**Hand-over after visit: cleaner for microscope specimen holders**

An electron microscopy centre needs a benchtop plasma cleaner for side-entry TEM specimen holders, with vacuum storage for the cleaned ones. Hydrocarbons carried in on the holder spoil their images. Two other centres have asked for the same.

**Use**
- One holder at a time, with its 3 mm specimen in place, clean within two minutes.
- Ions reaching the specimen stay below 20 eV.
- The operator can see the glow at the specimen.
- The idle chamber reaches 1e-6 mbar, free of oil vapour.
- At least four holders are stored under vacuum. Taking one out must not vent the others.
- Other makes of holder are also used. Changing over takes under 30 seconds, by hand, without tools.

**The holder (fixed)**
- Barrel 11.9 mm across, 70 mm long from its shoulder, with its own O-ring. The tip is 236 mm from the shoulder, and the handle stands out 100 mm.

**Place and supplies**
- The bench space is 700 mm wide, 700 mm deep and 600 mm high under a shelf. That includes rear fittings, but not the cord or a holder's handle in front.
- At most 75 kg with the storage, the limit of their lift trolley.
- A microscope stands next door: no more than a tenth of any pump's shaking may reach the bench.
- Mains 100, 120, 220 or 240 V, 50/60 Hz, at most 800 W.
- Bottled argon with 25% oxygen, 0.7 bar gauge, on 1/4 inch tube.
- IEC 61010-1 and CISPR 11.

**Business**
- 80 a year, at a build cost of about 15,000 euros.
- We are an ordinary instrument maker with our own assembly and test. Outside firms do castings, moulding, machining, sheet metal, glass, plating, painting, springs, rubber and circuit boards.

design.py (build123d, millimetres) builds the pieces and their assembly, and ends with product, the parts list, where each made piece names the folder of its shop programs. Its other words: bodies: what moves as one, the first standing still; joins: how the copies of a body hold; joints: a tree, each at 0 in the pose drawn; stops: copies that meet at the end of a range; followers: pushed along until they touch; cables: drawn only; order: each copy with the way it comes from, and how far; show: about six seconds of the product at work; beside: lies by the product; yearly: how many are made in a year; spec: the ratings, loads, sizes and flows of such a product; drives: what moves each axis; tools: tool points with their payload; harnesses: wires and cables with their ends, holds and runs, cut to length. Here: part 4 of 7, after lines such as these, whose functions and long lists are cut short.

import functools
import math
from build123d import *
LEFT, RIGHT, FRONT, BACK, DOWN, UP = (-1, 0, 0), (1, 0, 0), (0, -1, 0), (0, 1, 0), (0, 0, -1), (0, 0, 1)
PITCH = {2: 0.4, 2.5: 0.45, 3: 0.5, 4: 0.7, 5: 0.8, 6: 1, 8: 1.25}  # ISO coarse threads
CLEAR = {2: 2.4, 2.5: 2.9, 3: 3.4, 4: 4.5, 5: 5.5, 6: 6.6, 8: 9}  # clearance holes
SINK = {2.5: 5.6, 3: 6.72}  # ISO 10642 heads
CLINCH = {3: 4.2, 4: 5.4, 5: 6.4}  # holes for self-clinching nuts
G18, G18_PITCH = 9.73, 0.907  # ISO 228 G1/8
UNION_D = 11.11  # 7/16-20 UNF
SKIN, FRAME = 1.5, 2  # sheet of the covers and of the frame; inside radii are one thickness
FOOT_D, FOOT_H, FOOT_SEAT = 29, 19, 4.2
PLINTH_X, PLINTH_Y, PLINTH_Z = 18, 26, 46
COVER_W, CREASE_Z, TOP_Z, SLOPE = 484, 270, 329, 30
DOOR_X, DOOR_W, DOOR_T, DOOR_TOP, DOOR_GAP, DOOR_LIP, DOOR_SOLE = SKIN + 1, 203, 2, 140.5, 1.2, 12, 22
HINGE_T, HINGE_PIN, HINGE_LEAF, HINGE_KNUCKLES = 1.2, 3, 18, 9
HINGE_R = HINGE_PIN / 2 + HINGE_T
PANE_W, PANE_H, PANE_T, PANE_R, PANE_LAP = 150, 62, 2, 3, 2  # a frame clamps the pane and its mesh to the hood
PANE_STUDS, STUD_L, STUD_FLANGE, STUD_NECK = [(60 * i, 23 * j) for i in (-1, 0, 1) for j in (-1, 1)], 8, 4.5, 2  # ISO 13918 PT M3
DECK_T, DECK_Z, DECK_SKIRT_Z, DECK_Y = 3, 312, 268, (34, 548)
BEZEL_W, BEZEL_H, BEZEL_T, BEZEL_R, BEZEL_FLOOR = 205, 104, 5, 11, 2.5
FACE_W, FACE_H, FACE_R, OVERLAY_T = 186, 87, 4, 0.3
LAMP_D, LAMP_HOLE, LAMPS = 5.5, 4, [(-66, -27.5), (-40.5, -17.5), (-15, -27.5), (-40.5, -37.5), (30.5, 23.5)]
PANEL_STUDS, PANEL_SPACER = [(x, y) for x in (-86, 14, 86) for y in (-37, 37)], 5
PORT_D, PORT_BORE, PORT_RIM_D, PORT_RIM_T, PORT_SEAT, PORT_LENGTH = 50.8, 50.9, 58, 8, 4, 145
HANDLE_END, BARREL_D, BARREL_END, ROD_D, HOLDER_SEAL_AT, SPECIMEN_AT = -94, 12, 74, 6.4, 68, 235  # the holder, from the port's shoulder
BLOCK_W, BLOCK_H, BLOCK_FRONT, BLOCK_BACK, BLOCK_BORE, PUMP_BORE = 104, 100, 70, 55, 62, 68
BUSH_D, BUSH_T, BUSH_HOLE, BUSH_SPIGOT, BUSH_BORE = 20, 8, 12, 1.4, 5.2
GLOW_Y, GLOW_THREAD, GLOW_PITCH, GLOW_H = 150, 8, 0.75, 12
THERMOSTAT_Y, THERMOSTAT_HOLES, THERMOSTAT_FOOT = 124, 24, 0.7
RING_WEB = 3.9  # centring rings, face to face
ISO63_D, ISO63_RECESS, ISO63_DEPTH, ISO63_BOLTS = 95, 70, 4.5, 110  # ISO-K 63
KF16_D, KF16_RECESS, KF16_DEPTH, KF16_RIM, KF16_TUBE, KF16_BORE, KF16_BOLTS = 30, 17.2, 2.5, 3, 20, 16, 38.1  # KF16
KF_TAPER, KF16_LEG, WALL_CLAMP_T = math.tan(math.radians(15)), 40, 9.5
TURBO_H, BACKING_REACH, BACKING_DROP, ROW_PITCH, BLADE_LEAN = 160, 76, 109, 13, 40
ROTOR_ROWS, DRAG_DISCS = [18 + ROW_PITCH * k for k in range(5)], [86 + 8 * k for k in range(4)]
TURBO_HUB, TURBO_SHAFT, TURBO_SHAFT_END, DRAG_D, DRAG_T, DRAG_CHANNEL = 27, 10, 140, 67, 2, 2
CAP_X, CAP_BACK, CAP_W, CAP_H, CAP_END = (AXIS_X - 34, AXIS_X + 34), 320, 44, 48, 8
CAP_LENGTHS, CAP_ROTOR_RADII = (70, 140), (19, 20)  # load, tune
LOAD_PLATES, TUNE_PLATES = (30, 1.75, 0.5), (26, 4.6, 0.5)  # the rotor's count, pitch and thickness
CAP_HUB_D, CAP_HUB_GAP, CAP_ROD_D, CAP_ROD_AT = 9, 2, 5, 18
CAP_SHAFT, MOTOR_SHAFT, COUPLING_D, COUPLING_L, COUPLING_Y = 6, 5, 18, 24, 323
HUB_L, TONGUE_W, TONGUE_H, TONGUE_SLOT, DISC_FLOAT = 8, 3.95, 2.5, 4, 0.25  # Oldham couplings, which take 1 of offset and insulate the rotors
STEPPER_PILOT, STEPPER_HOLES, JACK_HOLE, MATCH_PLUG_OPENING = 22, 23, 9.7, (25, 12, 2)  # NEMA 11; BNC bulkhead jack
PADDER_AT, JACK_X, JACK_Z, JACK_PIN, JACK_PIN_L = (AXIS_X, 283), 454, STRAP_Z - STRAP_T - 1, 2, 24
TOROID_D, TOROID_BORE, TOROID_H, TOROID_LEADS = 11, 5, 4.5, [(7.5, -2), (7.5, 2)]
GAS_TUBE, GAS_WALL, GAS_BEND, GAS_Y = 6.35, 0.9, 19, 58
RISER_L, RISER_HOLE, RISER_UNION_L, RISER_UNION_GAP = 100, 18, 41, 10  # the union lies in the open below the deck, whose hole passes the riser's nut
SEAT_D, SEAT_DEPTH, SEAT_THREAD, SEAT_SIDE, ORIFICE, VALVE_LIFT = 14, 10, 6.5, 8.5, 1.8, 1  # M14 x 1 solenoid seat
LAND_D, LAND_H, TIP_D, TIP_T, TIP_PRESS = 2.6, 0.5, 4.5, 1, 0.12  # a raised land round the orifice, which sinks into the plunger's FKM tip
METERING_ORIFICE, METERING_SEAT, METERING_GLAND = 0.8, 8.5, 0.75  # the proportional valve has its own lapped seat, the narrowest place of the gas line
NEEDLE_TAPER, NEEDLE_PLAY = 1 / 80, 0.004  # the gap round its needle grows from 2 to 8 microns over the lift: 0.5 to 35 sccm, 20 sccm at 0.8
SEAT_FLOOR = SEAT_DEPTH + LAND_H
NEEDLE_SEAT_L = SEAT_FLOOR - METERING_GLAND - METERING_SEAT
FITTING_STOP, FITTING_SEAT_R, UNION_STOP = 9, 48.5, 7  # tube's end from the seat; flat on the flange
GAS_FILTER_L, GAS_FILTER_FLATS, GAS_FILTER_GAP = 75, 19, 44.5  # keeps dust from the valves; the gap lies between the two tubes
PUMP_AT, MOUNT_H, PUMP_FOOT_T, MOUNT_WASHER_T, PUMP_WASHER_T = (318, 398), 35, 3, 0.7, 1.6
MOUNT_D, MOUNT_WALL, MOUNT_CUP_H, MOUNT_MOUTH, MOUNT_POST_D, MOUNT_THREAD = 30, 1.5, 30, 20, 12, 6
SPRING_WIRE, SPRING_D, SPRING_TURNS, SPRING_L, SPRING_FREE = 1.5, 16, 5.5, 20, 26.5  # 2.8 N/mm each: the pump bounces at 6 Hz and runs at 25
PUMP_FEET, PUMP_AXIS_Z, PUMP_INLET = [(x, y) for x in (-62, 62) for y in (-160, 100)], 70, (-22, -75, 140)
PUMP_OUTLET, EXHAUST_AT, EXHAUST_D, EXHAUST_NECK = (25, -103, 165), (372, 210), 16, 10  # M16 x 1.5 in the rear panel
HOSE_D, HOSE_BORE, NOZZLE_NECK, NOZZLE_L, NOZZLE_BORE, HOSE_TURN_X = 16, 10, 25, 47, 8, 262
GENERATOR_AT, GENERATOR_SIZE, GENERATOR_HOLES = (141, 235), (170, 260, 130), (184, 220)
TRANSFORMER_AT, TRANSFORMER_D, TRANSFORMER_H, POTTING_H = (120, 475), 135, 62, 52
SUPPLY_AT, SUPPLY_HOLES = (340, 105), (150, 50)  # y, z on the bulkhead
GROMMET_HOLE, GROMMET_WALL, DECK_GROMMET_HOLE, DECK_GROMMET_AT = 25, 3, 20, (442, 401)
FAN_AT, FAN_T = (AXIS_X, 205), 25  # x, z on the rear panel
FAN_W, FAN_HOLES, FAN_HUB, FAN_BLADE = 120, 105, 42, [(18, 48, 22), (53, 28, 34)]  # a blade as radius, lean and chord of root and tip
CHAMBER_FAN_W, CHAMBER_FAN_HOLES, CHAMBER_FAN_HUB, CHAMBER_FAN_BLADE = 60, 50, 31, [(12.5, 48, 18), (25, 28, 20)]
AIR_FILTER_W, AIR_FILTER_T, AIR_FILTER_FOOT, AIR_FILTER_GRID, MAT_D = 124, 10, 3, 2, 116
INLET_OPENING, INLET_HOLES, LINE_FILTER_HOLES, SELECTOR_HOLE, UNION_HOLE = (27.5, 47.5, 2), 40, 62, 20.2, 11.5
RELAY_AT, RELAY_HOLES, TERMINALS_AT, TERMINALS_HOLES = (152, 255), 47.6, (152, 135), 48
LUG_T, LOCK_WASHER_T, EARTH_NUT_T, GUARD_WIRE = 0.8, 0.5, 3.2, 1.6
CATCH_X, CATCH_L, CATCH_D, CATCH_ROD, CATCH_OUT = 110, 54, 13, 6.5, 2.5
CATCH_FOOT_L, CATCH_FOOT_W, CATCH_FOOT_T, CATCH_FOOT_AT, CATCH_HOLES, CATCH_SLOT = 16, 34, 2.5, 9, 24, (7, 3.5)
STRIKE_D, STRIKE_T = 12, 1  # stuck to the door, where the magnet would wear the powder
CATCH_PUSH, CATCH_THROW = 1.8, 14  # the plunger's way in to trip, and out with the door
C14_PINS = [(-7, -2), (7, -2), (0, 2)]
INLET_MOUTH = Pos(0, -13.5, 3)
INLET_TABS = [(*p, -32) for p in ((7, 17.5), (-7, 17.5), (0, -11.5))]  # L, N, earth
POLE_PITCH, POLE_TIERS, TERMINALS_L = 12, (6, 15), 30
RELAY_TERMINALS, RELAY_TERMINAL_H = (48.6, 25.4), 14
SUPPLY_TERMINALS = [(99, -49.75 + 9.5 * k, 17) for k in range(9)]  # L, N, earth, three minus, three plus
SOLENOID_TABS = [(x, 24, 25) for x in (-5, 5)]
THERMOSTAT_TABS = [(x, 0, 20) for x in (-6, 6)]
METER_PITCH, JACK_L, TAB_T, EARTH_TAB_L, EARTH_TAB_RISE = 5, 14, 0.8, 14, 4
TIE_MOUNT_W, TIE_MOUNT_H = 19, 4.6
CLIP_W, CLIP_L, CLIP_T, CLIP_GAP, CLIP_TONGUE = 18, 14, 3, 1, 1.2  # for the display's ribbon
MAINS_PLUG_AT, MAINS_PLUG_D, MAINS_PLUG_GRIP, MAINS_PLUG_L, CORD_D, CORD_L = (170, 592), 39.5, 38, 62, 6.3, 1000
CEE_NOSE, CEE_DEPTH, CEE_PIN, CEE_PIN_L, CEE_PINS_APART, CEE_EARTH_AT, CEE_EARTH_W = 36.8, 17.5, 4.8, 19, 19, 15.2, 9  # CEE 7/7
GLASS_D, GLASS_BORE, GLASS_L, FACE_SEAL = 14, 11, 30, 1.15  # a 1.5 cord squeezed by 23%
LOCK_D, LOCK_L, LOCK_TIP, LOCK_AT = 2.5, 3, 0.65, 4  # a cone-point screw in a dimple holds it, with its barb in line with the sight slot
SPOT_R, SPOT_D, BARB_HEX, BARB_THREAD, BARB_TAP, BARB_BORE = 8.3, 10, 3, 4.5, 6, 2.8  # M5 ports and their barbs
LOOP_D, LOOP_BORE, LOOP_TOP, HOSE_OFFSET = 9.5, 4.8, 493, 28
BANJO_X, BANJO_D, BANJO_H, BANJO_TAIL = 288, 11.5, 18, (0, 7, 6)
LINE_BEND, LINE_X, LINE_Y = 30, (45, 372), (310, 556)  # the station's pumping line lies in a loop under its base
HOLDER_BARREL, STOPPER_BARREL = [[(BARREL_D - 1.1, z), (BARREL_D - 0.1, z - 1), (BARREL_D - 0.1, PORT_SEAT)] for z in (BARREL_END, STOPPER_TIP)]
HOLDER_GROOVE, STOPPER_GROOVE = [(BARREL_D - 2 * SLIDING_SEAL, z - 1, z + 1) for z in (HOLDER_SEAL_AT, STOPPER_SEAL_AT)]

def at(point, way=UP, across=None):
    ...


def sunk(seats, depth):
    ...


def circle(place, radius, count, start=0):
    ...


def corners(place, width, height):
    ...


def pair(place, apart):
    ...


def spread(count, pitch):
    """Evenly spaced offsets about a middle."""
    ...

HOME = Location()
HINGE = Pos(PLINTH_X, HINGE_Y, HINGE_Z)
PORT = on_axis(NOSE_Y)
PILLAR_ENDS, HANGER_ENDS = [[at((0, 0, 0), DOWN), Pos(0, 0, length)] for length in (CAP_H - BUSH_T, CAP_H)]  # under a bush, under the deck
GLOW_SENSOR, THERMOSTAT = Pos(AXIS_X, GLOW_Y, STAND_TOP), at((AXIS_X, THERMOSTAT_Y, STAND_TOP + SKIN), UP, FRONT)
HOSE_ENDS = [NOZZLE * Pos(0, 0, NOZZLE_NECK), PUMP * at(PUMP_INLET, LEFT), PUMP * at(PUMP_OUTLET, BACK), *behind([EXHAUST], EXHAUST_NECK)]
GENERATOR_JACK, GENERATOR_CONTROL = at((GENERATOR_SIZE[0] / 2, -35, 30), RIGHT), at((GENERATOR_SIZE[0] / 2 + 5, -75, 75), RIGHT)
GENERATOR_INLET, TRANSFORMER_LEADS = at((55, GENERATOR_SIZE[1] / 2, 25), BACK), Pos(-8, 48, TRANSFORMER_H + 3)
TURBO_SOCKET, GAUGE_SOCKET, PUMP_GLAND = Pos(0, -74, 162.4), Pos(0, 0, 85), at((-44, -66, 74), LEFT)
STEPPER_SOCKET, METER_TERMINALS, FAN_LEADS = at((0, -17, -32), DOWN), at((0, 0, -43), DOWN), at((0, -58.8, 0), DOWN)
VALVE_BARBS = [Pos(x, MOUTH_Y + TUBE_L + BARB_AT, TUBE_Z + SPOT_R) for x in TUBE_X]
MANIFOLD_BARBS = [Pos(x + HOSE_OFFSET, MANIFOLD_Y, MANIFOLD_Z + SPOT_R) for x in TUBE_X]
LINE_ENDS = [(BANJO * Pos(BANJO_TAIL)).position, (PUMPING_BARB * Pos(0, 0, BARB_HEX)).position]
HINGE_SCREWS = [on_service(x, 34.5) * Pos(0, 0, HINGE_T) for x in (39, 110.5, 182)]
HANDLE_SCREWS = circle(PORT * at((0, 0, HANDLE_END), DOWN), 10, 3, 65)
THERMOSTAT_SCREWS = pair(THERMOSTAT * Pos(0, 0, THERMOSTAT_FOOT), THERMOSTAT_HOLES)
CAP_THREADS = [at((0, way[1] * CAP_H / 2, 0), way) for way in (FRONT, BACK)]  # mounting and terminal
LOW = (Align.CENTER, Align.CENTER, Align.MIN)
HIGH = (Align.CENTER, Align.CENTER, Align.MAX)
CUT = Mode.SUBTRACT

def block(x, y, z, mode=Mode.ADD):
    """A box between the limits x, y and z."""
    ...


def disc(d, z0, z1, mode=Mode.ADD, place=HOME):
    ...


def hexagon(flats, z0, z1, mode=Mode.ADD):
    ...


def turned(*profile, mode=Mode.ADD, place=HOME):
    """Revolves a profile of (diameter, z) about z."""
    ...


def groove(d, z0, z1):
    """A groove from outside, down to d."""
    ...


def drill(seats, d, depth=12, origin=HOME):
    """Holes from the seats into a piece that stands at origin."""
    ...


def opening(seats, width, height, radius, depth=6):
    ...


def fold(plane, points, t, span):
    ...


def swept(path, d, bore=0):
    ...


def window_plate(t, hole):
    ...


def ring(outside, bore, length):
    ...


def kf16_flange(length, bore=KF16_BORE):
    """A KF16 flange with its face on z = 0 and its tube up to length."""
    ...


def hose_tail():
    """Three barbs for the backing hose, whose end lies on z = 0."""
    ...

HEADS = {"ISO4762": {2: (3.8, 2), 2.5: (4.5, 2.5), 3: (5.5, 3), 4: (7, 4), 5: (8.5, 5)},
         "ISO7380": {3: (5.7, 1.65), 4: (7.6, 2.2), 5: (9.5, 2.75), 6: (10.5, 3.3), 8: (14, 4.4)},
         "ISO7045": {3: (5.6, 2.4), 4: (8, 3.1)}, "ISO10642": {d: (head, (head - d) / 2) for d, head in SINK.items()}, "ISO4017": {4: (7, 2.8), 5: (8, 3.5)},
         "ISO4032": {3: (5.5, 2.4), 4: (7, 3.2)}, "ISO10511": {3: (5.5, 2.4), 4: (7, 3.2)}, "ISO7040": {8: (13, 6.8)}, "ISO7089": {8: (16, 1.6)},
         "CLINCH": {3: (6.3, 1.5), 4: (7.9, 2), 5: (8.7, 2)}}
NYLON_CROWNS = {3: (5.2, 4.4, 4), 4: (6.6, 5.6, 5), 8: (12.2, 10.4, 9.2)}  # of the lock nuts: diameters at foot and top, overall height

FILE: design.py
@functools.cache
def standard(name):
    """A standard screw, stud, nut, washer, standoff, O-ring, magnet or pad by its name."""
    kind, size = name.split()
    d, length = ([float(v) for v in size.lstrip("M").split("x")] + [0])[:2]
    head, high = HEADS.get(kind, {}).get(d, (0, 0))
    with BuildPart() as part:
        if kind == "ORING":
            Torus((d + length) / 2, length / 2)
        elif kind in ("MAGNET", "STUD"):
            disc(d, 0, length)
        elif kind == "FOOT":
            Cone(d / 2 - 1, d / 2, length, align=HIGH)
        elif kind == "STANDOFF":
            add(ring(CLINCH[d], d, length))
        elif kind == "CLINCH":
            turned((d, -0.9), (CLINCH[d], -0.9), (CLINCH[d], 0), (head, 0), (head, high), (d, high))
        elif kind == "ISO7089":
            add(ring(head, d + 0.4, high))
        elif kind in ("ISO4032", "ISO7040", "ISO10511"):
            hexagon(head, 0, high)
            disc(d, 0, high, CUT)
            if kind != "ISO4032":
                foot, top, overall = NYLON_CROWNS[d]
                turned((d, high), (foot, high), (top, overall), (d, overall))
        else:
            shank = [(0, -length), (0.76 * d, -length), (d, 0.12 * d - length)]
            if kind == "ISO4026":
                turned(*shank, (d, 0), (0, 0))
                hexagon(d / 2, -d / 2, 0, CUT)
            elif kind == "ISO10642":
                turned(*shank, (d, -high), (head, 0), (0, 0))
                hexagon(d - 1, -1.3, 0, CUT)
            elif kind == "ISO4017":
                turned(*shank, (d, 0), (0, 0))
                hexagon(head, 0, high)
            else:
                turned(*shank, (d, 0), (head, 0), (head, high), (0, high))
                fillet(part.edges().group_by(Axis.Z)[-1], high * {"ISO4762": 0.1, "ISO7380": 0.85, "ISO7045": 0.55}[kind])
                if kind == "ISO7045":
                    for x, y in ((d / 2, d / 8), (d / 8, d / 2)):
                        block((-x, x), (-y, y), (0.4 * high, high), CUT)
                else:
                    hexagon(d * (0.8 if kind == "ISO4762" else 0.62), 0.4 * high, high, CUT)
    return part.part


def socket(mouth, shell, cavity=None):
    with Locations(mouth):
        Box(*shell, align=HIGH)
        if cavity:
            Box(*cavity, align=HIGH, mode=CUT)


def blades(tips, size, way):
    with Locations(*[at(tip, way) for tip in tips]):
        Box(*size, align=HIGH)


def thin_nut(d, flats, high):
    with BuildPart() as nut:
        hexagon(flats, 0, high)
        disc(d, 0, high, CUT)
    return nut.part


def make_valve_lock_screw():
    """Its origin is where the cone begins."""
    point = (LOCK_D - LOCK_TIP) / 2
    with BuildPart() as screw:
        turned((0, -point), (LOCK_TIP, -point), (LOCK_D, 0), (LOCK_D, LOCK_L - point), (0, LOCK_L - point))
        hexagon(LOCK_D / 2, (LOCK_L - point) / 2, LOCK_L, CUT)
    return screw.part


def make_panel_spacer():
    return thin_nut(3, 5.5, PANEL_SPACER)


def make_post_pillar():
    with BuildPart() as pillar:
        hexagon(7, 0, CAP_H - BUSH_T)
        drill(PILLAR_ENDS, 4, 10)
    return pillar.part


def make_jack_nut():
    return thin_nut(9.5, 12.7, 2.4)


def make_union_lock_nut():
    return thin_nut(UNION_D, 16, 4.5)


def make_selector_nut():
    return thin_nut(20, 24, 4)


def make_potentiometer_nut():
    return thin_nut(7, 10, 2)


def make_toggle_nut():
    return thin_nut(6, 8, 2)

def make_foot():
    with BuildPart() as foot:
        Cone(FOOT_D / 2 - 1, FOOT_D / 2, FOOT_H, align=LOW)
        fillet(foot.edges().group_by(Axis.Z)[0], 5)
        disc(11, 0, FOOT_H - FOOT_SEAT, CUT)
        disc(5.3, 0, FOOT_H, CUT)
    return foot.part


def grommet(hole, sheet):
    bore, lip = hole - 2 * GROMMET_WALL, hole + 2 * GROMMET_WALL
    with BuildPart() as part:
        turned((bore, 2), (lip - 1.5, 2), (lip, 0), (hole, 0), (hole, -sheet), (hole + 2, -sheet), (hole - 2, -sheet - 3), (bore, -sheet - 3))
    return part.part


def make_cable_grommet():
    return grommet(GROMMET_HOLE, FRAME)


def make_deck_grommet():
    return grommet(DECK_GROMMET_HOLE, DECK_T)


def make_tie_mount():
    with BuildPart() as mount:
        with BuildSketch():
            RectangleRounded(TIE_MOUNT_W, TIE_MOUNT_W, 2)
        extrude(amount=1.8)
        Box(9, 6, TIE_MOUNT_H, align=LOW)
        block((-2.2, 2.2), (-3, 3), (1.8, TIE_MOUNT_H - 1.2), CUT)
    return mount.part


def make_ribbon_clip():
    """The ribbon runs along x, under a sprung tongue."""
    with BuildPart() as clip:
        with BuildSketch():
            RectangleRounded(CLIP_L, CLIP_W, 2)
        extrude(amount=CLIP_T + CLIP_GAP + CLIP_TONGUE)
        block((-CLIP_L, CLIP_L), (-CLIP_W, CLIP_W / 2 - CLIP_T), (CLIP_T, CLIP_T + CLIP_GAP), CUT)
    return clip.part


def toothed_washer(outside, bore, t, teeth):
    with BuildPart() as washer:
        with BuildSketch():
            Circle(outside / 2)
            Circle(bore / 2, mode=CUT)
            with PolarLocations(outside / 2, teeth):
                Rectangle(outside / 4, 0.3, mode=CUT)
        extrude(amount=t)
    return washer.part


def make_lock_washer():
    return toothed_washer(8, 4.3, LOCK_WASHER_T, 11)


def make_mount_washer():
    return toothed_washer(11, 6.4, MOUNT_WASHER_T, 12)


def make_pump_washer():
    with BuildPart() as washer:  # pressed flat
        add(ring(11.8, 6.1, PUMP_WASHER_T))
        block((0, 6), (-0.4, 0.4), (0, PUMP_WASHER_T), CUT)
    return washer.part


def make_earth_tab():
    with BuildPart() as tab:
        fold(Plane.XZ, [(-10, 0), (0, 0), (EARTH_TAB_RISE, EARTH_TAB_RISE), (EARTH_TAB_L, EARTH_TAB_RISE)], TAB_T, (-3.15, 3.15))
    return tab.part


def hinge_leaf(y, z, first):
    """A leaf between the limits y and z, with every other knuckle; the pin runs along x."""
    length = DOOR_W - PLINTH_X
    step = length / HINGE_KNUCKLES
    with BuildPart() as leaf:
        block((0, length), y, z)
        disc(2 * HINGE_R, 0, length, place=at((0, 0, 0), RIGHT))
        for k in range(first, HINGE_KNUCKLES, 2):
            block((k * step - 0.1, (k + 1) * step + 0.1), (-HINGE_R - 0.3, HINGE_R + 0.3), (-HINGE_R - 0.3, HINGE_R + 0.3), CUT)
    return leaf.part


def make_hinge_fixed_leaf():
    with BuildPart() as leaf:
        add(hinge_leaf((HINGE_PIN / 2, HINGE_R), (-HINGE_LEAF, 0), 1))
        disc(HINGE_PIN, 0, DOOR_W - PLINTH_X, place=at((0, 0, 0), RIGHT))
        drill(HINGE_SCREWS, CLEAR[5], origin=HINGE)
    return leaf.part


def make_hinge_door_leaf():
    with BuildPart() as leaf:
        add(hinge_leaf((-HINGE_LEAF, 0), (HINGE_PIN / 2, HINGE_R), 0))
        disc(HINGE_PIN + 0.06, 0, DOOR_W, CUT, at((0, 0, 0), RIGHT))
    return leaf.part


def make_door_catch():
    """Its foot lies on z = 0, and its plunger points to +x."""
    mouth = at((0, 0, CATCH_D / 2), RIGHT)
    with BuildPart() as catch:
        with BuildSketch():
            with Locations((-CATCH_FOOT_AT, 0)):
                RectangleRounded(CATCH_FOOT_L, CATCH_FOOT_W, 4)
                with GridLocations(0, CATCH_HOLES, 1, 2):
                    SlotOverall(*CATCH_SLOT, mode=CUT)
        extrude(amount=CATCH_FOOT_T)
        block((-CATCH_L, 0), (-CATCH_D / 2, CATCH_D / 2), (0, CATCH_D / 2))
        disc(CATCH_D, -CATCH_L, 0, place=mouth)
        drill([mouth], CATCH_ROD + 0.2, CATCH_L - 2)
    return catch.part


def make_catch_plunger():
    with BuildPart() as plunger:
        disc(CATCH_ROD, -2 * CATCH_THROW, 0)
        chamfer(plunger.edges().group_by(Axis.Z)[-1], 0.4)
    return plunger.part


def make_catch_strike():
    with BuildPart() as strike:
        disc(STRIKE_D, 0, STRIKE_T)
    return strike.part


def make_window_pane():
    return window_plate(PANE_T, STUD_FLANGE + 1)


def make_weld_stud():
    with BuildPart() as stud:
        disc(STUD_FLANGE, 0, STUD_NECK / 2)
        disc(3, 0, STUD_L)
        chamfer(stud.edges().group_by(Axis.Z)[-1], 0.6 * PITCH[3])
    return stud.part


def make_lamp_lens():
    with BuildPart() as lens:
        disc(LAMP_HOLE - 0.1, -4, BEZEL_FLOOR)
        disc(LAMP_D, BEZEL_FLOOR, BEZEL_FLOOR + OVERLAY_T + 0.2)
        fillet(lens.edges().group_by(Axis.Z)[-1], 0.3)
    return lens.part


def make_holder_rod():
    """The microscope's side-entry holder, in the port's coordinates."""
    with BuildPart() as rod:
        turned((0, -3), (20, -3), (20, PORT_SEAT), *HOLDER_BARREL[::-1], (ROD_D, BARREL_END), (ROD_D, SPECIMEN_AT - 16), (0, SPECIMEN_AT - 16))
        groove(*HOLDER_GROOVE)
        block((-2.5, 2.5), (-0.75, 0.75), (SPECIMEN_AT - 16, SPECIMEN_AT + 5))
        drill([at((0, 1, SPECIMEN_AT), BACK)], 3.05)  # cup for a 3 mm specimen
    return rod.part


def make_holder_handle():
    with BuildPart() as handle:
        turned((0, -3), (33, -3), (36, -5), (36, -20), (30, -20), (30, -23), (36, -23), (36, -54), (27, -62), (27, HANDLE_END + 1),
               (25, HANDLE_END), (0, HANDLE_END))
        with BuildSketch(Plane.XY.offset(HANDLE_END + 4)):  # housing of the tilt drive
            with PolarLocations(16, 1, 130):
                RectangleRounded(26, 25, 3)
        extrude(amount=32)
        disc(10, HANDLE_END, HANDLE_END + 8, CUT)
        drill(HANDLE_SCREWS, 2, 7, PORT)
    return handle.part


def make_holder_socket():
    with BuildPart() as receptacle:
        turned((0, HANDLE_END + 8), (10, HANDLE_END + 8), (10, HANDLE_END - 2), (6, HANDLE_END - 2), (6, HANDLE_END + 4), (0, HANDLE_END + 4))
    return receptacle.part


def make_turbo_case():
    with BuildPart() as case:  # ISO-K 63 flange with its claw groove
        turned((PUMP_BORE, ISO63_DEPTH), (ISO63_RECESS, ISO63_DEPTH), (ISO63_RECESS, 0), (ISO63_D, 0), (ISO63_D, 12), (90, 12), (90, 10), (80, 10),
               (80, 12), (76, 12), (76, TURBO_H / 2), (PUMP_BORE, TURBO_H / 2))
        disc(PUMP_BORE, 8, 8.5)  # splinter screen
        drill([seat for k in range(4) for seat in circle(Pos(0, 0, 8.5), 9.6 * k, 6 * k or 1)], 9)
        for z in ROTOR_ROWS[1:]:  # stator blades, which lean against the rotor's
            with Locations(*[seat * Rot(-BLADE_LEAN, 0, 0) for seat in circle(Pos(0, 0, z - ROW_PITCH / 2), 25, 12)]):
                Box(20, 7, 0.8)
    return case.part


def make_turbo_foot():
    port = at((BACKING_REACH, 0, BACKING_DROP), LEFT)
    with BuildPart() as foot:
        disc(97, TURBO_H / 2, TURBO_H)
        block((-36.4, 36.4), (-87.5, -37.5), (84.8, 158.4))  # drive electronics
        socket(TURBO_SOCKET, (40, 12, 4))  # D-sub 15
        with Locations(port):
            add(kf16_flange(40))
        disc(KF16_BORE, 0, 36, CUT, port)
        block((0, BACKING_REACH - 35), (-6, 6), (DRAG_DISCS[-1] - DRAG_T, DRAG_DISCS[-1] + DRAG_T), CUT)  # outlet of the last channel
        disc(TURBO_HUB + 2 * DRAG_CHANNEL, TURBO_H / 2, DRAG_DISCS[-1], CUT)
        for z in DRAG_DISCS:
            disc(DRAG_D + 2 * DRAG_CHANNEL, z - DRAG_T / 2 - DRAG_CHANNEL, z + DRAG_T / 2 + DRAG_CHANNEL, CUT)
        disc(TURBO_SHAFT + 0.06, TURBO_H / 2, TURBO_SHAFT_END, CUT)
    return foot.part


def make_turbo_rotor():
    with BuildPart() as rotor:
        disc(TURBO_HUB, 12, DRAG_DISCS[-1])
        disc(TURBO_SHAFT, 12, TURBO_SHAFT_END - 0.1)
        for z in DRAG_DISCS:
            disc(DRAG_D, z - DRAG_T / 2, z + DRAG_T / 2)
        for k, z in enumerate(ROTOR_ROWS):
            with Locations(*[seat * Rot(BLADE_LEAN, 0, 0) for seat in circle(Pos(0, 0, z), 22.5, 12, 10 * k)]):
                Box(21, 7.5, 1.5)
    return rotor.part


def centring_ring(lip, bore, web):
    with BuildPart() as part:
        turned((bore, -4), (lip, -4), (lip, -RING_WEB / 2), (web, -RING_WEB / 2), (web, RING_WEB / 2), (lip, RING_WEB / 2), (lip, 4), (bore, 4))
    return part.part


def make_kf16_ring():
    return centring_ring(17, KF16_BORE, 18)


def make_kf16_seal():
    return standard("ORING 18x5")


def make_iso63_ring():
    return centring_ring(69.9, 67, 75.6)


def make_iso63_seal():
    return standard("ORING 75.6x5.3")


def make_claw():
    with BuildPart() as claw:
        with BuildSketch(Plane.XZ):
            Polygon((-6.5, 13.9), (-3.2, 13.9), (-3.2, 16.2), (0.8, 16.2), (0.8, 0), (15.5, 0), (15.5, 22.9), (-6.5, 22.9), align=None)
        extrude(amount=12, both=True)
        for y in ((-12, -7), (7, 12)):  # the tooth is shorter, to lie in the round groove
            block((-7, 0), y, (0, 16.2), CUT)
        disc(8.6, 0, 23, CUT, Pos(7.5, 0, 0))
    return claw.part


def make_claw_bolt():
    with BuildPart() as bolt:
        disc(8, -12.1, 22.9)
        hexagon(13, 22.9, 28.1)
    return bolt.part


def make_kf_clamp_half():
    wide = lambda d: RING_WEB / 2 + KF16_RIM + KF_TAPER * (KF16_D - d) / 2  # half the groove's width
    hinge = Pos(-26.5, 0, 0)
    with BuildPart() as half:
        turned((22, -8), (45, -8), (45, 8), (22, 8), (22, wide(22)), (32, wide(32)), (32, -wide(32)), (22, -wide(22)))
        block((17, 36.5), (0, 9), (-8, 8))  # forked lug
        block((27.8, 36.5), (0, 9), (-2.6, 2.6), CUT)
        block((-40, 40), (-40, 1), (-8, 8), CUT)
        disc(12.4, -8, 0, CUT, hinge)
        disc(12, 0, 8, place=hinge)
    return half.part


def make_kf_clamp_bolt():
    with BuildPart() as bolt:
        for d, z0, z1 in ((5, -13, 25), (10, -13, -9), (11, 9, 17)):  # swing bolt, its eye, wing nut
            disc(d, z0, z1, place=at((30.5, 0, 0), FRONT))
        block((29, 32), (-23, -13), (-13, 13))
    return bolt.part


def make_wall_clamp():
    """One half of a KF16 bulkhead clamp; it lies at +x."""
    back = lambda d: RING_WEB + KF16_RIM + KF_TAPER * (KF16_D - d) / 2
    with BuildPart() as half:
        turned((31, 0), (50.8, 0), (50.8, WALL_CLAMP_T), (22, WALL_CLAMP_T), (22, back(22)), (31, back(31)))
        block((-30, 0.5), (-30, 30), (0, WALL_CLAMP_T), CUT)
        drill(circle(Pos(0, 0, WALL_CLAMP_T), KF16_BOLTS / 2, 6), CLEAR[5])
    return half.part


def make_gauge_elbow():
    with BuildPart() as elbow:
        with BuildLine() as path:
            FilletPolyline((0, 0, 10 - KF16_LEG), (0, 0, 0), (KF16_LEG - 10, 0, 0), radius=19)
        swept(path.wire(), KF16_TUBE, KF16_BORE)
        with Locations(Pos(0, 0, -KF16_LEG), at((KF16_LEG, 0, 0), LEFT)):
            add(kf16_flange(10))
    return elbow.part


def make_gauge_port():
    with BuildPart() as port:
        add(kf16_flange(28))
        disc(KF16_TUBE, 26, 28)
    return port.part


def make_gauge_head():
    with BuildPart() as head:
        block((-16.5, 16.5), (-16.5, 16.5), (28, 79))
        fillet(head.edges().filter_by(Axis.Z), 4)
        socket(GAUGE_SOCKET, (18, 17, 6), (11.9, 6.9, 13))  # RJ45
    return head.part


def make_pump_heads():
    """Crankcase and four diaphragm heads on a foot plate; the shaft runs along y."""
    shaft = at((0, 0, PUMP_AXIS_Z), BACK)
    with BuildPart() as pump:
        block((-42, 42), (-146, -5), (PUMP_FOOT_T, 120))
        fillet(pump.edges().filter_by(Axis.Y).group_by(Axis.Z)[-1], 10)
        block((-72, 72), (-170, 110), (0, PUMP_FOOT_T))
        heads = [at((42 * way[0], y, PUMP_AXIS_Z), way) for way in (LEFT, RIGHT) for y in (-110, -41)]
        with BuildSketch(*[Plane(head) for head in heads]):
            RectangleRounded(66, 76, 10)
        extrude(amount=25)
        for head in heads:
            disc(44, 25, 29, place=head)
            with Locations(*corners(head * Pos(0, 0, 25), 50, 60)):
                Cylinder(4.25, 4, align=LOW)
        for port in (at(PUMP_INLET, LEFT), at(PUMP_OUTLET, BACK)):  # elbows
            x, y, z = sunk([port], 22)[0].position
            disc(18, 120, z + 10, place=Pos(x, y, 0))
            disc(HOSE_D, -22, 0, place=port)
            with Locations(port):
                add(hose_tail())
            disc(8, -22, 0, CUT, port)
        disc(14.06, -135, 0, CUT, shaft)
        drill([Pos(*p, PUMP_FOOT_T) for p in PUMP_FEET], CLEAR[6])
    return pump.part


def make_pump_motor():
    """Along z from the crankcase; its y points down."""
    with BuildPart() as motor:
        disc(96, -5, 118)
        with Locations(*circle(Pos(0, 0, 57), 49, 20)):  # fins
            Box(8, 3, 110)
        turned((0, 112), (108, 112), (108, 144), (96, 150), (0, 150), (0, 148), (95, 148), (104, 143), (104, 118), (0, 118))  # fan cowl
        opening([seat * Pos(0, 0, 150) for seat in circle(HOME, 30, 12)], 24, 6, 2.9)
        block((-32, 32), (-80, -40), (15, 85))  # terminal box with the run capacitor
        disc(14, -12, 0, place=PUMP_GLAND)
        disc(14.06, -5, 118, CUT)
    return motor.part


def make_pump_shaft():
    with BuildPart() as shaft:
        disc(14, -134.9, 140)
        disc(28, 118.1, 140)
        with Locations(*circle(Pos(0, 0, 131), 29, 7)):
            Box(34, 2, 18)
    return shaft.part


def make_mount_cup():
    """Its rim is rolled over the plate, which keeps the pump on its springs in transport."""
    inside, roof = MOUNT_D - 2 * MOUNT_WALL, MOUNT_CUP_H - MOUNT_WALL
    with BuildPart() as cup:
        turned((0, 0), (MOUNT_D, 0), (MOUNT_D, MOUNT_CUP_H), (MOUNT_MOUTH, MOUNT_CUP_H), (MOUNT_MOUTH, roof), (inside, roof), (inside, MOUNT_WALL), (0, MOUNT_WALL))
        disc(SPRING_D - SPRING_WIRE - 1, 0, MOUNT_THREAD + 1)
        disc(6, 0, MOUNT_THREAD, CUT)
    return cup.part


def make_mount_spring():
    with BuildPart() as spring:
        with BuildLine() as path:
            Helix(SPRING_L / SPRING_TURNS, SPRING_L, SPRING_D / 2)
        with BuildSketch(Plane(path.wire() @ 0, z_dir=path.wire() % 0)):
            Circle(SPRING_WIRE / 2)
        sweep(is_frenet=True)
        Box(MOUNT_D, MOUNT_D, SPRING_L, align=LOW, mode=Mode.INTERSECT)  # ground ends
    return spring.part


def make_mount_plate():
    seat = MOUNT_WALL + SPRING_L
    with BuildPart() as plate:
        disc(MOUNT_MOUTH + 2, seat, seat + 2)
        disc(SPRING_D - SPRING_WIRE - 1, seat - 2, seat)
        disc(MOUNT_POST_D, seat, MOUNT_H)
        drill([Pos(0, 0, MOUNT_H)], 6, MOUNT_THREAD)
    return plate.part


def make_mount_rubber():
    """Lines the cup's mouth, and touches only when the pump starts, stops or is carried."""
    with BuildPart() as rubber:
        disc(MOUNT_MOUTH + 4, MOUNT_CUP_H - 2 * MOUNT_WALL, MOUNT_CUP_H + MOUNT_WALL)
        disc(MOUNT_MOUTH - 2 * MOUNT_WALL, 0, MOUNT_H, CUT)
        groove(MOUNT_MOUTH, MOUNT_CUP_H - MOUNT_WALL, MOUNT_CUP_H)
    return rubber.part


def make_backing_hose():
    """A U from the turbo's nozzle, which is its origin, to the diaphragm pump."""
    end = HOSE_ENDS[1].position - HOSE_ENDS[0].position
    turn = HOSE_TURN_X - HOSE_ENDS[0].position.X
    with BuildPart() as hose:
        with BuildLine() as path:
            Line((0, 0, 0), (turn, 0, 0))
            TangentArc((turn, 0, 0), (turn, end.Y, end.Z), tangent=LEFT)
            Line((turn, end.Y, end.Z), end)
        swept(path.wire(), HOSE_D, HOSE_BORE)
    return hose.part


def make_exhaust_hose():
    """An S from the diaphragm pump, which is its origin, and under the backing hose to the rear panel."""
    end = HOSE_ENDS[3].position - HOSE_ENDS[2].position
    with BuildPart() as hose:
        with BuildLine() as path:
            FilletPolyline((0, 0, 0), (0, 45, 0), (end.X, 115, end.Z), end, radius=5 * HOSE_D)
        swept(path.wire(), HOSE_D, HOSE_BORE)
    return hose.part


def make_exhaust_silencer():
    with BuildPart() as silencer:
        disc(EXHAUST_D, -EXHAUST_NECK, 0)
        hexagon(22, 0, 5)
        disc(18, 5, 18)
        with Locations(at((0, 0, -EXHAUST_NECK), DOWN)):
            add(hose_tail())
        disc(8, -EXHAUST_NECK, 18, CUT)
    return silencer.part


def make_exhaust_nut():
    return thin_nut(EXHAUST_D, 22, 5)


def make_hose_clip():
    with BuildPart() as clip:
        disc(HOSE_D + 1, 0, 7)
        block((-3, 3), (0, HOSE_D / 2 + 3.5), (0, 7))
        disc(HOSE_D - 0.4, 0, 7, CUT)
    return clip.part


def make_station_hose():
    """A loop from a container's valve, which is its origin, to the manifold."""
    end = MANIFOLD_BARBS[0].position - VALVE_BARBS[0].position
    rise = LOOP_TOP - LOOP_D / 2 - math.hypot(end.X, end.Y) / 2 - VALVE_BARBS[0].position.Z - BARB_HEX
    with BuildPart() as hose:
        with BuildLine() as path:
            Line((0, 0, 0), (0, 0, rise))
            TangentArc((0, 0, rise), (end.X, end.Y, rise), tangent=UP)
            Line((end.X, end.Y, rise), end)
        swept(path.wire(), LOOP_D, LOOP_BORE)
    return hose.part


def make_pumping_line():
    """From the manifold to the pumping port; drawn out, it reaches the chamber's port."""
    (start, finish), (left, right), (front, back), z = LINE_ENDS, LINE_X, LINE_Y, TOP_Z + LOOP_D / 2
    with BuildPart() as hose:
        with BuildLine() as path:
            FilletPolyline(start, (start.X, back, start.Z), (start.X, back, z), (right, back, z), (right, front, z), (left, front, z),
                           (left, finish.Y, finish.Z), finish, radius=LINE_BEND)
        swept(path.wire(), LOOP_D, LOOP_BORE)
    return hose.part


def small_tail():
    """One barb for the station's hoses, whose end lies on z = 0."""
    with BuildPart() as tail:
        turned((BARB_BORE, 0), (LOOP_BORE, 0), (LOOP_BORE, 6), (5.6, 6), (4.4, 11), (BARB_BORE, 11))
    return tail.part


def make_hose_barb():
    with BuildPart() as barb:
        hexagon(8, 0, BARB_HEX)
        disc(5, -BARB_THREAD, 0)
        disc(BARB_BORE, -BARB_THREAD, BARB_HEX, CUT)
        with Locations((0, 0, BARB_HEX)):
            add(small_tail())
    return barb.part


def make_banjo():
    outlet = at(BANJO_TAIL, BACK)
    with BuildPart() as elbow:
        turned((0, -BARB_THREAD), (5, -BARB_THREAD), (5, 0), (9, 0), (9, 1.5), (BANJO_D, 1.5), (BANJO_D, BANJO_H - 1), (BANJO_D - 2, BANJO_H), (0, BANJO_H))
        hexagon(4, BANJO_H - 3, BANJO_H, CUT)
        disc(7, -BANJO_TAIL[1], 0, place=outlet)
        disc(BARB_BORE - 0.2, -BANJO_TAIL[1], 0, CUT, outlet)
        disc(BARB_BORE, -BARB_THREAD, BANJO_TAIL[2] + 2, CUT)
        with Locations(outlet):
            add(small_tail())
    return elbow.part


def make_solenoid():
    with BuildPart() as valve:
        disc(SEAT_D, -6, 0)
        hexagon(22, 0, 5)
        turned((14.6, 0), (18.6, 0), (18.6, FACE_SEAL), (14.6, FACE_SEAL), mode=CUT)
        disc(10, 0, 40)
        block((-11, 11), (-12, 16), (6, 35))  # coil
        blades(SOLENOID_TABS, (4.8, TAB_T, 8), BACK)
        hexagon(13, 35, 39)
        disc(6.1, -6, 20 + VALVE_LIFT, CUT)
    return valve.part


def make_solenoid_plunger():
    with BuildPart() as plunger:
        disc(6, -SEAT_DEPTH - TIP_PRESS, 20)
        add(make_solenoid_tip(), mode=CUT)
    return plunger.part


def make_solenoid_tip():
    with BuildPart() as tip:
        disc(TIP_D, -SEAT_DEPTH - TIP_PRESS, TIP_T - SEAT_DEPTH - TIP_PRESS)
    return tip.part


def make_metering_solenoid():
    """Its nose seals round the manifold's land; the gas rises along the needle in its own seat and leaves by two side holes."""
    foot, roof, floor = 0.1 - SEAT_FLOOR, METERING_GLAND - SEAT_FLOOR, -METERING_SEAT - LAND_H
    with BuildPart() as valve:
        add(make_solenoid())
        turned((6.1, -6), (9, -6), (9, foot), (5.6, foot), (5.6, roof), (METERING_ORIFICE - NEEDLE_SEAT_L * NEEDLE_TAPER, roof),
               (METERING_ORIFICE, -METERING_SEAT), (ORIFICE, -METERING_SEAT), (LAND_D, floor), (6.1, floor))
        for way in (LEFT, RIGHT):
            disc(1.2, LAND_D, SEAT_D / 2, CUT, at((0, 0, 0.3 - METERING_SEAT), way))
    return valve.part


def make_metering_plunger():
    root, length = METERING_ORIFICE - NEEDLE_PLAY, NEEDLE_SEAT_L + VALVE_LIFT
    with BuildPart() as plunger:
        disc(6, -METERING_SEAT, 20)
        turned((0, -METERING_SEAT), (root, -METERING_SEAT), (root - length * NEEDLE_TAPER, -METERING_SEAT - length), (0, -METERING_SEAT - length))
    return plunger.part


def make_vent_filter():
    with BuildPart() as breather:
        turned((0.5, -4), (5, -4), (5, 0), (7, 0), (7, 3), (5, 13), (0, 13), (0, 11), (2, 11), (2, -3), (0.5, -3))
        hexagon(8, 0, 3)
    return breather.part


def make_gas_fitting():
    with BuildPart() as fitting:
        turned((0, -7), (G18, -7), (G18, FACE_SEAL), (13.7, FACE_SEAL), (13.7, 0), (16, 0), (16, 2), (11, 2), (11, 13), (0, 13))
        hexagon(14, 2, 7)
        hexagon(14, 12, 24)
        disc(4.5, -7, 24, CUT)
        disc(GAS_TUBE, FITTING_STOP, 24, CUT)
    return fitting.part


def make_gas_filter():
    stop, end = GAS_FILTER_GAP / 2, GAS_FILTER_L / 2
    with BuildPart() as body:
        hexagon(GAS_FILTER_FLATS, 0, 16)
        disc(UNION_D, 0, end)
        hexagon(14, end - 12, end)
        disc(13, 0, 12, CUT)
        disc(4.5, 0, stop, CUT)
        disc(GAS_TUBE, stop, end, CUT)
        mirror(about=Plane.XY)
    return body.part


def make_riser_union():
    stop, end = RISER_UNION_GAP / 2, RISER_UNION_L / 2
    with BuildPart() as union:
        hexagon(12.7, 0, 3)
        disc(UNION_D, 0, end)
        hexagon(14, end - 12, end)
        disc(4.5, 0, stop, CUT)
        disc(GAS_TUBE, stop, end, CUT)
        mirror(about=Plane.XY)
    return union.part


def make_gas_union():
    with BuildPart() as union:
        disc(UNION_D, -18, 9)
        hexagon(16, 0, 5)
        hexagon(14, 9, 21.5)
        disc(4.5, -18, 21.5, CUT)
        disc(GAS_TUBE, -18, -UNION_STOP, CUT)
        disc(GAS_TUBE, 6.5, 21.5, CUT)
    return union.part


def make_union_tube_nut():
    with BuildPart() as nut:
        hexagon(14, 0, 12)
        disc(UNION_D, 0, 8, CUT)
        disc(GAS_TUBE, 0, 12, CUT)
    return nut.part


def make_capacitor_end():
    with BuildPart() as end:
        Box(CAP_W, CAP_H, CAP_END)
        disc(CAP_SHAFT + 0.04, -CAP_END, CAP_END, CUT)
        drill(CAP_THREADS, 4, 8)
    return end.part


def plate_planes(length, count, pitch, t):
    return [Plane.XY.offset((length - t) / 2 + z) for z in spread(count, pitch)]


def capacitor_stator(length, count, pitch, t):
    with BuildPart() as stator:
        with BuildSketch(*plate_planes(length, count + 1, pitch, t)):
            Rectangle(CAP_W - 2, CAP_W / 2 - 1, align=(Align.CENTER, Align.MIN))
            Circle(CAP_HUB_D / 2 + CAP_HUB_GAP, mode=CUT)
        extrude(amount=t)
        for x in (-CAP_ROD_AT, CAP_ROD_AT):
            disc(CAP_ROD_D, CAP_END, length - CAP_END, place=Pos(x, CAP_ROD_AT, 0))
    return stator.part


def capacitor_rotor(length, radius, count, pitch, t):
    with BuildPart() as rotor:
        with BuildSketch(*plate_planes(length, count, pitch, t)):
            Circle(radius)
            Rectangle(CAP_W, CAP_H, align=(Align.MAX, Align.CENTER), mode=CUT)
        extrude(amount=t)
        disc(CAP_HUB_D, CAP_END + 0.05, length - CAP_END - 0.05)
        disc(CAP_SHAFT - 0.02, 0, length + COUPLING_Y + HUB_L - CAP_BACK)
    return rotor.part


def make_load_capacitor_stator():
    return capacitor_stator(CAP_LENGTHS[0], *LOAD_PLATES)


def make_load_capacitor_rotor():
    return capacitor_rotor(CAP_LENGTHS[0], CAP_ROTOR_RADII[0], *LOAD_PLATES)


def make_tune_capacitor_stator():
    return capacitor_stator(CAP_LENGTHS[1], *TUNE_PLATES)


def make_tune_capacitor_rotor():
    return capacitor_rotor(CAP_LENGTHS[1], CAP_ROTOR_RADII[1], *TUNE_PLATES)


def make_fixed_capacitor():
    with BuildPart() as capacitor:
        turned((4, 0), (10, 0), (10, 14), (16, 14), (16, CAP_H - 14), (10, CAP_H - 14), (10, CAP_H), (4, CAP_H), (4, CAP_H - 8),
               (0, CAP_H - 8), (0, 8), (4, 8))
    return capacitor.part


def make_stepper():
    with BuildPart() as motor:  # NEMA 11
        block((-14, 14), (-14, 14), (-32, 0))
        chamfer(motor.edges().filter_by(Axis.Z), 1.5)
        disc(STEPPER_PILOT, 0, 2)
        socket(STEPPER_SOCKET, (12, 6, 8), (10, 4.7, 4.6))  # JST PH 4
        drill(corners(HOME, STEPPER_HOLES, STEPPER_HOLES), 2.5, 2.5)
        disc(MOTOR_SHAFT + 0.04, -28, 2, CUT)
    return motor.part


def make_stepper_shaft():
    with BuildPart() as shaft:
        disc(MOTOR_SHAFT - 0.02, -27.9, 20)
    return shaft.part


def make_rf_jack():
    with BuildPart() as jack:  # BNC, 3/8-32
        turned((0, -7), (9.5, -7), (9.5, 0), (12.7, 0), (12.7, 2), (9.6, 2), (9.6, JACK_L), (8.3, JACK_L), (8.3, 6), (4.7, 6),
               (4.7, JACK_L - 0.5), (0, JACK_L - 0.5))
        disc(JACK_PIN, -JACK_PIN_L, 0)
    return jack.part


def make_current_transformer():
    with BuildPart() as toroid:
        add(ring(TOROID_D, TOROID_BORE, TOROID_H))
        fillet(toroid.edges().filter_by(GeomType.CIRCLE), 0.8)
        for x, y in TOROID_LEADS:
            block((TOROID_D / 2 - 2, x + 0.5), (y - 0.25, y + 0.25), (0, 0.5))
    return toroid.part


def make_glow_sensor():
    """Looks down on the quartz from the shield's roof."""
    with BuildPart() as sensor:
        turned((0, -1), (5.2, -1), (7.5, -3), (10, -3), (10, 0), (GLOW_THREAD, 0), (GLOW_THREAD, GLOW_H - 2), (6, GLOW_H - 2), (6, GLOW_H), (0, GLOW_H))
        Sphere(2.5)
    return sensor.part


def make_glow_sensor_nut():
    return thin_nut(GLOW_THREAD, 10, 2)


def make_thermostat():
    with BuildPart() as switch:
        with BuildSketch():
            SlotOverall(THERMOSTAT_HOLES + 8, 8)
        extrude(amount=THERMOSTAT_FOOT)
        disc(17, 0, 3)
        disc(15, 0, 11)
        blades(THERMOSTAT_TABS, (6.3, TAB_T, 9), UP)
        drill(THERMOSTAT_SCREWS, CLEAR[3], origin=THERMOSTAT)
    return switch.part


def make_generator():
    wide, deep, high = GENERATOR_SIZE
    with BuildPart() as unit:
        Box(wide, deep, high, align=LOW)
        fillet(unit.edges().filter_by(Axis.Y).group_by(Axis.Z)[-1], 3)
        Box(GENERATOR_HOLES[0] + 12, deep, 2, align=LOW)
        for x in range(-70, 71, 10):  # heat sink
            block((x - 3.5, x + 3.5), (-deep, deep), (high - 25, high), CUT)
        opening([at((x, deep / 2, 52), BACK) for x in range(-68, 5, 8)], 5, 76, 2.4, 3)  # fan guard
        with Locations(GENERATOR_JACK):
            add(make_rf_jack())
        opening([GENERATOR_INLET], 25.4, 17.4, 2, 17)  # IEC 60320 C14
        with Locations(*[GENERATOR_INLET * Pos(*p, -1.5) for p in C14_PINS]):
            Box(2, 4, 16, align=HIGH)
        socket(GENERATOR_CONTROL, (32, 12, 5))  # D-sub 9
        drill(corners(Pos(0, 0, 2), *GENERATOR_HOLES), CLEAR[4])
    return unit.part


def make_transformer():
    with BuildPart() as toroid:
        add(ring(TRANSFORMER_D, 44, TRANSFORMER_H))
        fillet(toroid.edges().filter_by(GeomType.CIRCLE), 14)
        disc(76, 0, POTTING_H)  # potted centre
        socket(TRANSFORMER_LEADS, (20, 6, 5))
        disc(8.5, 0, TRANSFORMER_H, CUT)
    return toroid.part


def make_supply():
    with BuildPart() as supply:
        block((-107.5, 90.5), (-57.5, 57.5), (0, 30))
        block((-107.5, 107.5), (-57.5, 57.5), (0, 1.5))
        block((90.5, 105.5), (-55.25, 31.75), (0, 17))
        for k in range(10):  # nine screw terminals between barriers
            block((90.5, 105.5), (-55.25 + 9.5 * k, -53.75 + 9.5 * k), (0, 25))
        with Locations(*SUPPLY_TERMINALS):
            Cylinder(3.3, 2.5, align=LOW)
        opening([Pos(x, 0, 30) for x in range(-92, 80, 10)], 4, 90, 1.9, 1)
        drill(corners(at((0, 0, 0), DOWN), *SUPPLY_HOLES), 4, 4)
    return supply.part

def make_relay():
    with BuildPart() as relay:
        block((-30, 30), (-22.5, 22.5), (0, 23))
        for x in ((-31, -18.5), (18.5, 31)):
            block(x, (-5, 5), (3, 23), CUT)
        with Locations(*corners(Pos(0, 0, RELAY_TERMINAL_H), *RELAY_TERMINALS)):
            Box(13, 11, 10, align=LOW, mode=CUT)
            Cylinder(4, 3.5, align=LOW)
        drill(pair(Pos(0, 0, 3), RELAY_HOLES), CLEAR[4])
    return relay.part


def clamps(way, tier):
    """The middle of a row of the terminal strip's entries."""
    return at((0, way[1] * TERMINALS_L / 2, POLE_TIERS[tier]), way)


def make_terminal_strip():
    with BuildPart() as strip:
        Box(3 * POLE_PITCH + 2, TERMINALS_L, 21, align=LOW)
        Box(TERMINALS_HOLES + 10, 12, 3, align=LOW)
        drill([clamps(way, tier) * Pos(k * POLE_PITCH, 0, 0) for way in (FRONT, BACK) for tier in (0, 1) for k in (-1, 0, 1)], 3.5, 10)
        opening([seat for k in (-1, 0, 1) for seat in corners(Pos(k * POLE_PITCH, 0, 21), 5, 16)], 3, 7, 0.5, 1.5)  # release buttons
        drill(pair(Pos(0, 0, 3), TERMINALS_HOLES), CLEAR[4])
    return strip.part


def fan_frame(side, holes, hub):
    bore = side - 4.4
    with BuildPart() as frame:
        with BuildSketch(Plane.XY, Plane.XY.offset(FAN_T - 4)):
            RectangleRounded(side, side, side / 20)
        extrude(amount=4)
        disc(side - 0.4, 0, FAN_T)
        with GridLocations(holes, holes, 2, 2):  # closed corners
            Cylinder(4.5, FAN_T, align=LOW)
        disc(bore, 0, FAN_T, CUT)
        disc(hub, 0, 3.4)
        disc(8, 0, 16)
        with Locations(*circle(HOME, (bore + hub) / 4, 4)):
            Box((bore - hub) / 2 + 2, 4.4, 3.4, align=LOW)
        drill(corners(Pos(0, 0, FAN_T), holes, holes), 4.3, FAN_T)
    return frame.part


def fan_rotor(hub, sections):
    with BuildPart() as blade:
        for r, lean, chord in sections:
            with BuildSketch(Plane.YZ.offset(r)):
                with Locations((0, 14)):
                    Rectangle(chord, 1.3, rotation=lean)
        loft()
    with BuildPart() as rotor:
        disc(hub, 3.8, FAN_T - 0.5)
        with PolarLocations(0, 7):
            add(blade.part)
        disc(8.06, 0, 16.1, CUT)
    return rotor.part


def make_fan_frame():
    return fan_frame(FAN_W, FAN_HOLES, FAN_HUB)


def make_fan_rotor():
    return fan_rotor(FAN_HUB, FAN_BLADE)


def make_chamber_fan_frame():
    return fan_frame(CHAMBER_FAN_W, CHAMBER_FAN_HOLES, CHAMBER_FAN_HUB)


def make_chamber_fan_rotor():
    return fan_rotor(CHAMBER_FAN_HUB, CHAMBER_FAN_BLADE)


def make_fan_guard():
    with BuildPart() as guard:
        with BuildSketch():
            for lean in (45, -45):
                Rectangle(FAN_HOLES * math.sqrt(2), GUARD_WIRE, rotation=lean)
            with GridLocations(FAN_HOLES, FAN_HOLES, 2, 2):
                Circle(CLEAR[4] / 2 + GUARD_WIRE)
                Circle(CLEAR[4] / 2, mode=CUT)
        extrude(amount=GUARD_WIRE)
        with BuildSketch(Plane.XY.offset(GUARD_WIRE)):
            for r in range(57, 7, -7):
                Circle(r)
                Circle(r - GUARD_WIRE, mode=CUT)
        extrude(amount=GUARD_WIRE)
    return guard.part


def make_air_filter_frame():
    with BuildPart() as frame:
        with BuildSketch():
            RectangleRounded(AIR_FILTER_W, AIR_FILTER_W, 8)
            Circle(MAT_D / 2, mode=CUT)
        extrude(amount=AIR_FILTER_T)
        with BuildSketch(Plane.XY, Plane.XY.offset(AIR_FILTER_T - AIR_FILTER_GRID)):  # a grid on each side of the mat
            with GridLocations(23, 0, 4, 1):
                Rectangle(AIR_FILTER_GRID, MAT_D)
            with GridLocations(0, 23, 1, 4):
                Rectangle(MAT_D, AIR_FILTER_GRID)
        extrude(amount=AIR_FILTER_GRID)
        with Locations(*corners(Pos(0, 0, AIR_FILTER_T), FAN_HOLES, FAN_HOLES)):
            CounterBoreHole(CLEAR[4] / 2, 4.5, AIR_FILTER_T - AIR_FILTER_FOOT)
    return frame.part


def make_air_filter_mat():
    with BuildPart() as mat:
        disc(MAT_D, AIR_FILTER_GRID, AIR_FILTER_T - AIR_FILTER_GRID)
    return mat.part


def make_mains_inlet():
    with BuildPart() as inlet:  # IEC 60320 C14
        with BuildSketch():
            RectangleRounded(31, 51.5, 2)
            SlotOverall(50, 10)
        extrude(amount=3)
        with BuildSketch():
            RectangleRounded(27.1, 47.1, 2.3)
        extrude(amount=-24)
        with BuildSketch(Plane.XY.offset(3)):
            with Locations((0, INLET_MOUTH.position.Y)):
                Polygon((-12.3, -8.3), (12.3, -8.3), (12.3, 3.3), (7.3, 8.3), (-7.3, 8.3), (-12.3, 3.3), align=None)
        extrude(amount=-16.5, mode=CUT)
        with Locations(*[INLET_MOUTH * Pos(*p, -17) for p in C14_PINS]):
            Box(2, 4, 15.5, align=LOW)
        blades(INLET_TABS, (6.3, TAB_T, 8), DOWN)
        opening([Pos(0, 0.3, 3)], 24, 8, 0.5, 0.5)  # fuse drawer
        opening([Pos(0, 14, 3)], 19.2, 13, 0.2, 9)  # the rocker's well
        with Locations(*pair(Pos(0, 0, 3), INLET_HOLES)):
            CounterSinkHole(CLEAR[3] / 2, SINK[3] / 2, counter_sink_angle=90)
    return inlet.part


def make_mains_plug():
    shoulder, rib = CEE_DEPTH + 4, (MAINS_PLUG_L - MAINS_PLUG_GRIP) / 5
    with BuildPart() as plug:
        with BuildSketch():
            Circle(CEE_NOSE / 2)
            with GridLocations(CEE_NOSE, 0, 2, 1):  # grooves for the socket's guide ribs
                Rectangle(5, 5.4, mode=CUT)
            with GridLocations(0, CEE_NOSE, 1, 2):  # channels for its earth clips
                Rectangle(CEE_EARTH_W, CEE_NOSE - 2 * CEE_EARTH_AT, mode=CUT)
        extrude(amount=CEE_DEPTH)
        drill([at((0, 10, 0), DOWN)], CEE_PIN + 0.4, 16)  # takes a French socket's earth pin
        turned((0, CEE_DEPTH), (MAINS_PLUG_D, CEE_DEPTH), (MAINS_PLUG_D, shoulder), (18, MAINS_PLUG_GRIP), (CORD_D + 7, MAINS_PLUG_GRIP),
               (CORD_D + 4, MAINS_PLUG_L), (0, MAINS_PLUG_L))
        for k in range(1, 5):  # bend relief
            groove(CORD_D + 2, MAINS_PLUG_GRIP + k * rib, MAINS_PLUG_GRIP + (k + 0.4) * rib)
    return plug.part


def make_mains_plug_pin():
    with BuildPart() as pin:
        disc(CEE_PIN, -CEE_PIN_L, 0)
        fillet(pin.edges().group_by(Axis.Z)[0], CEE_PIN / 3)
    return pin.part


def make_mains_plug_earth_strip():
    with BuildPart() as strip:
        block((-2.5, 2.5), (CEE_EARTH_AT, CEE_EARTH_AT + TAB_T), (1, CEE_DEPTH))
    return strip.part
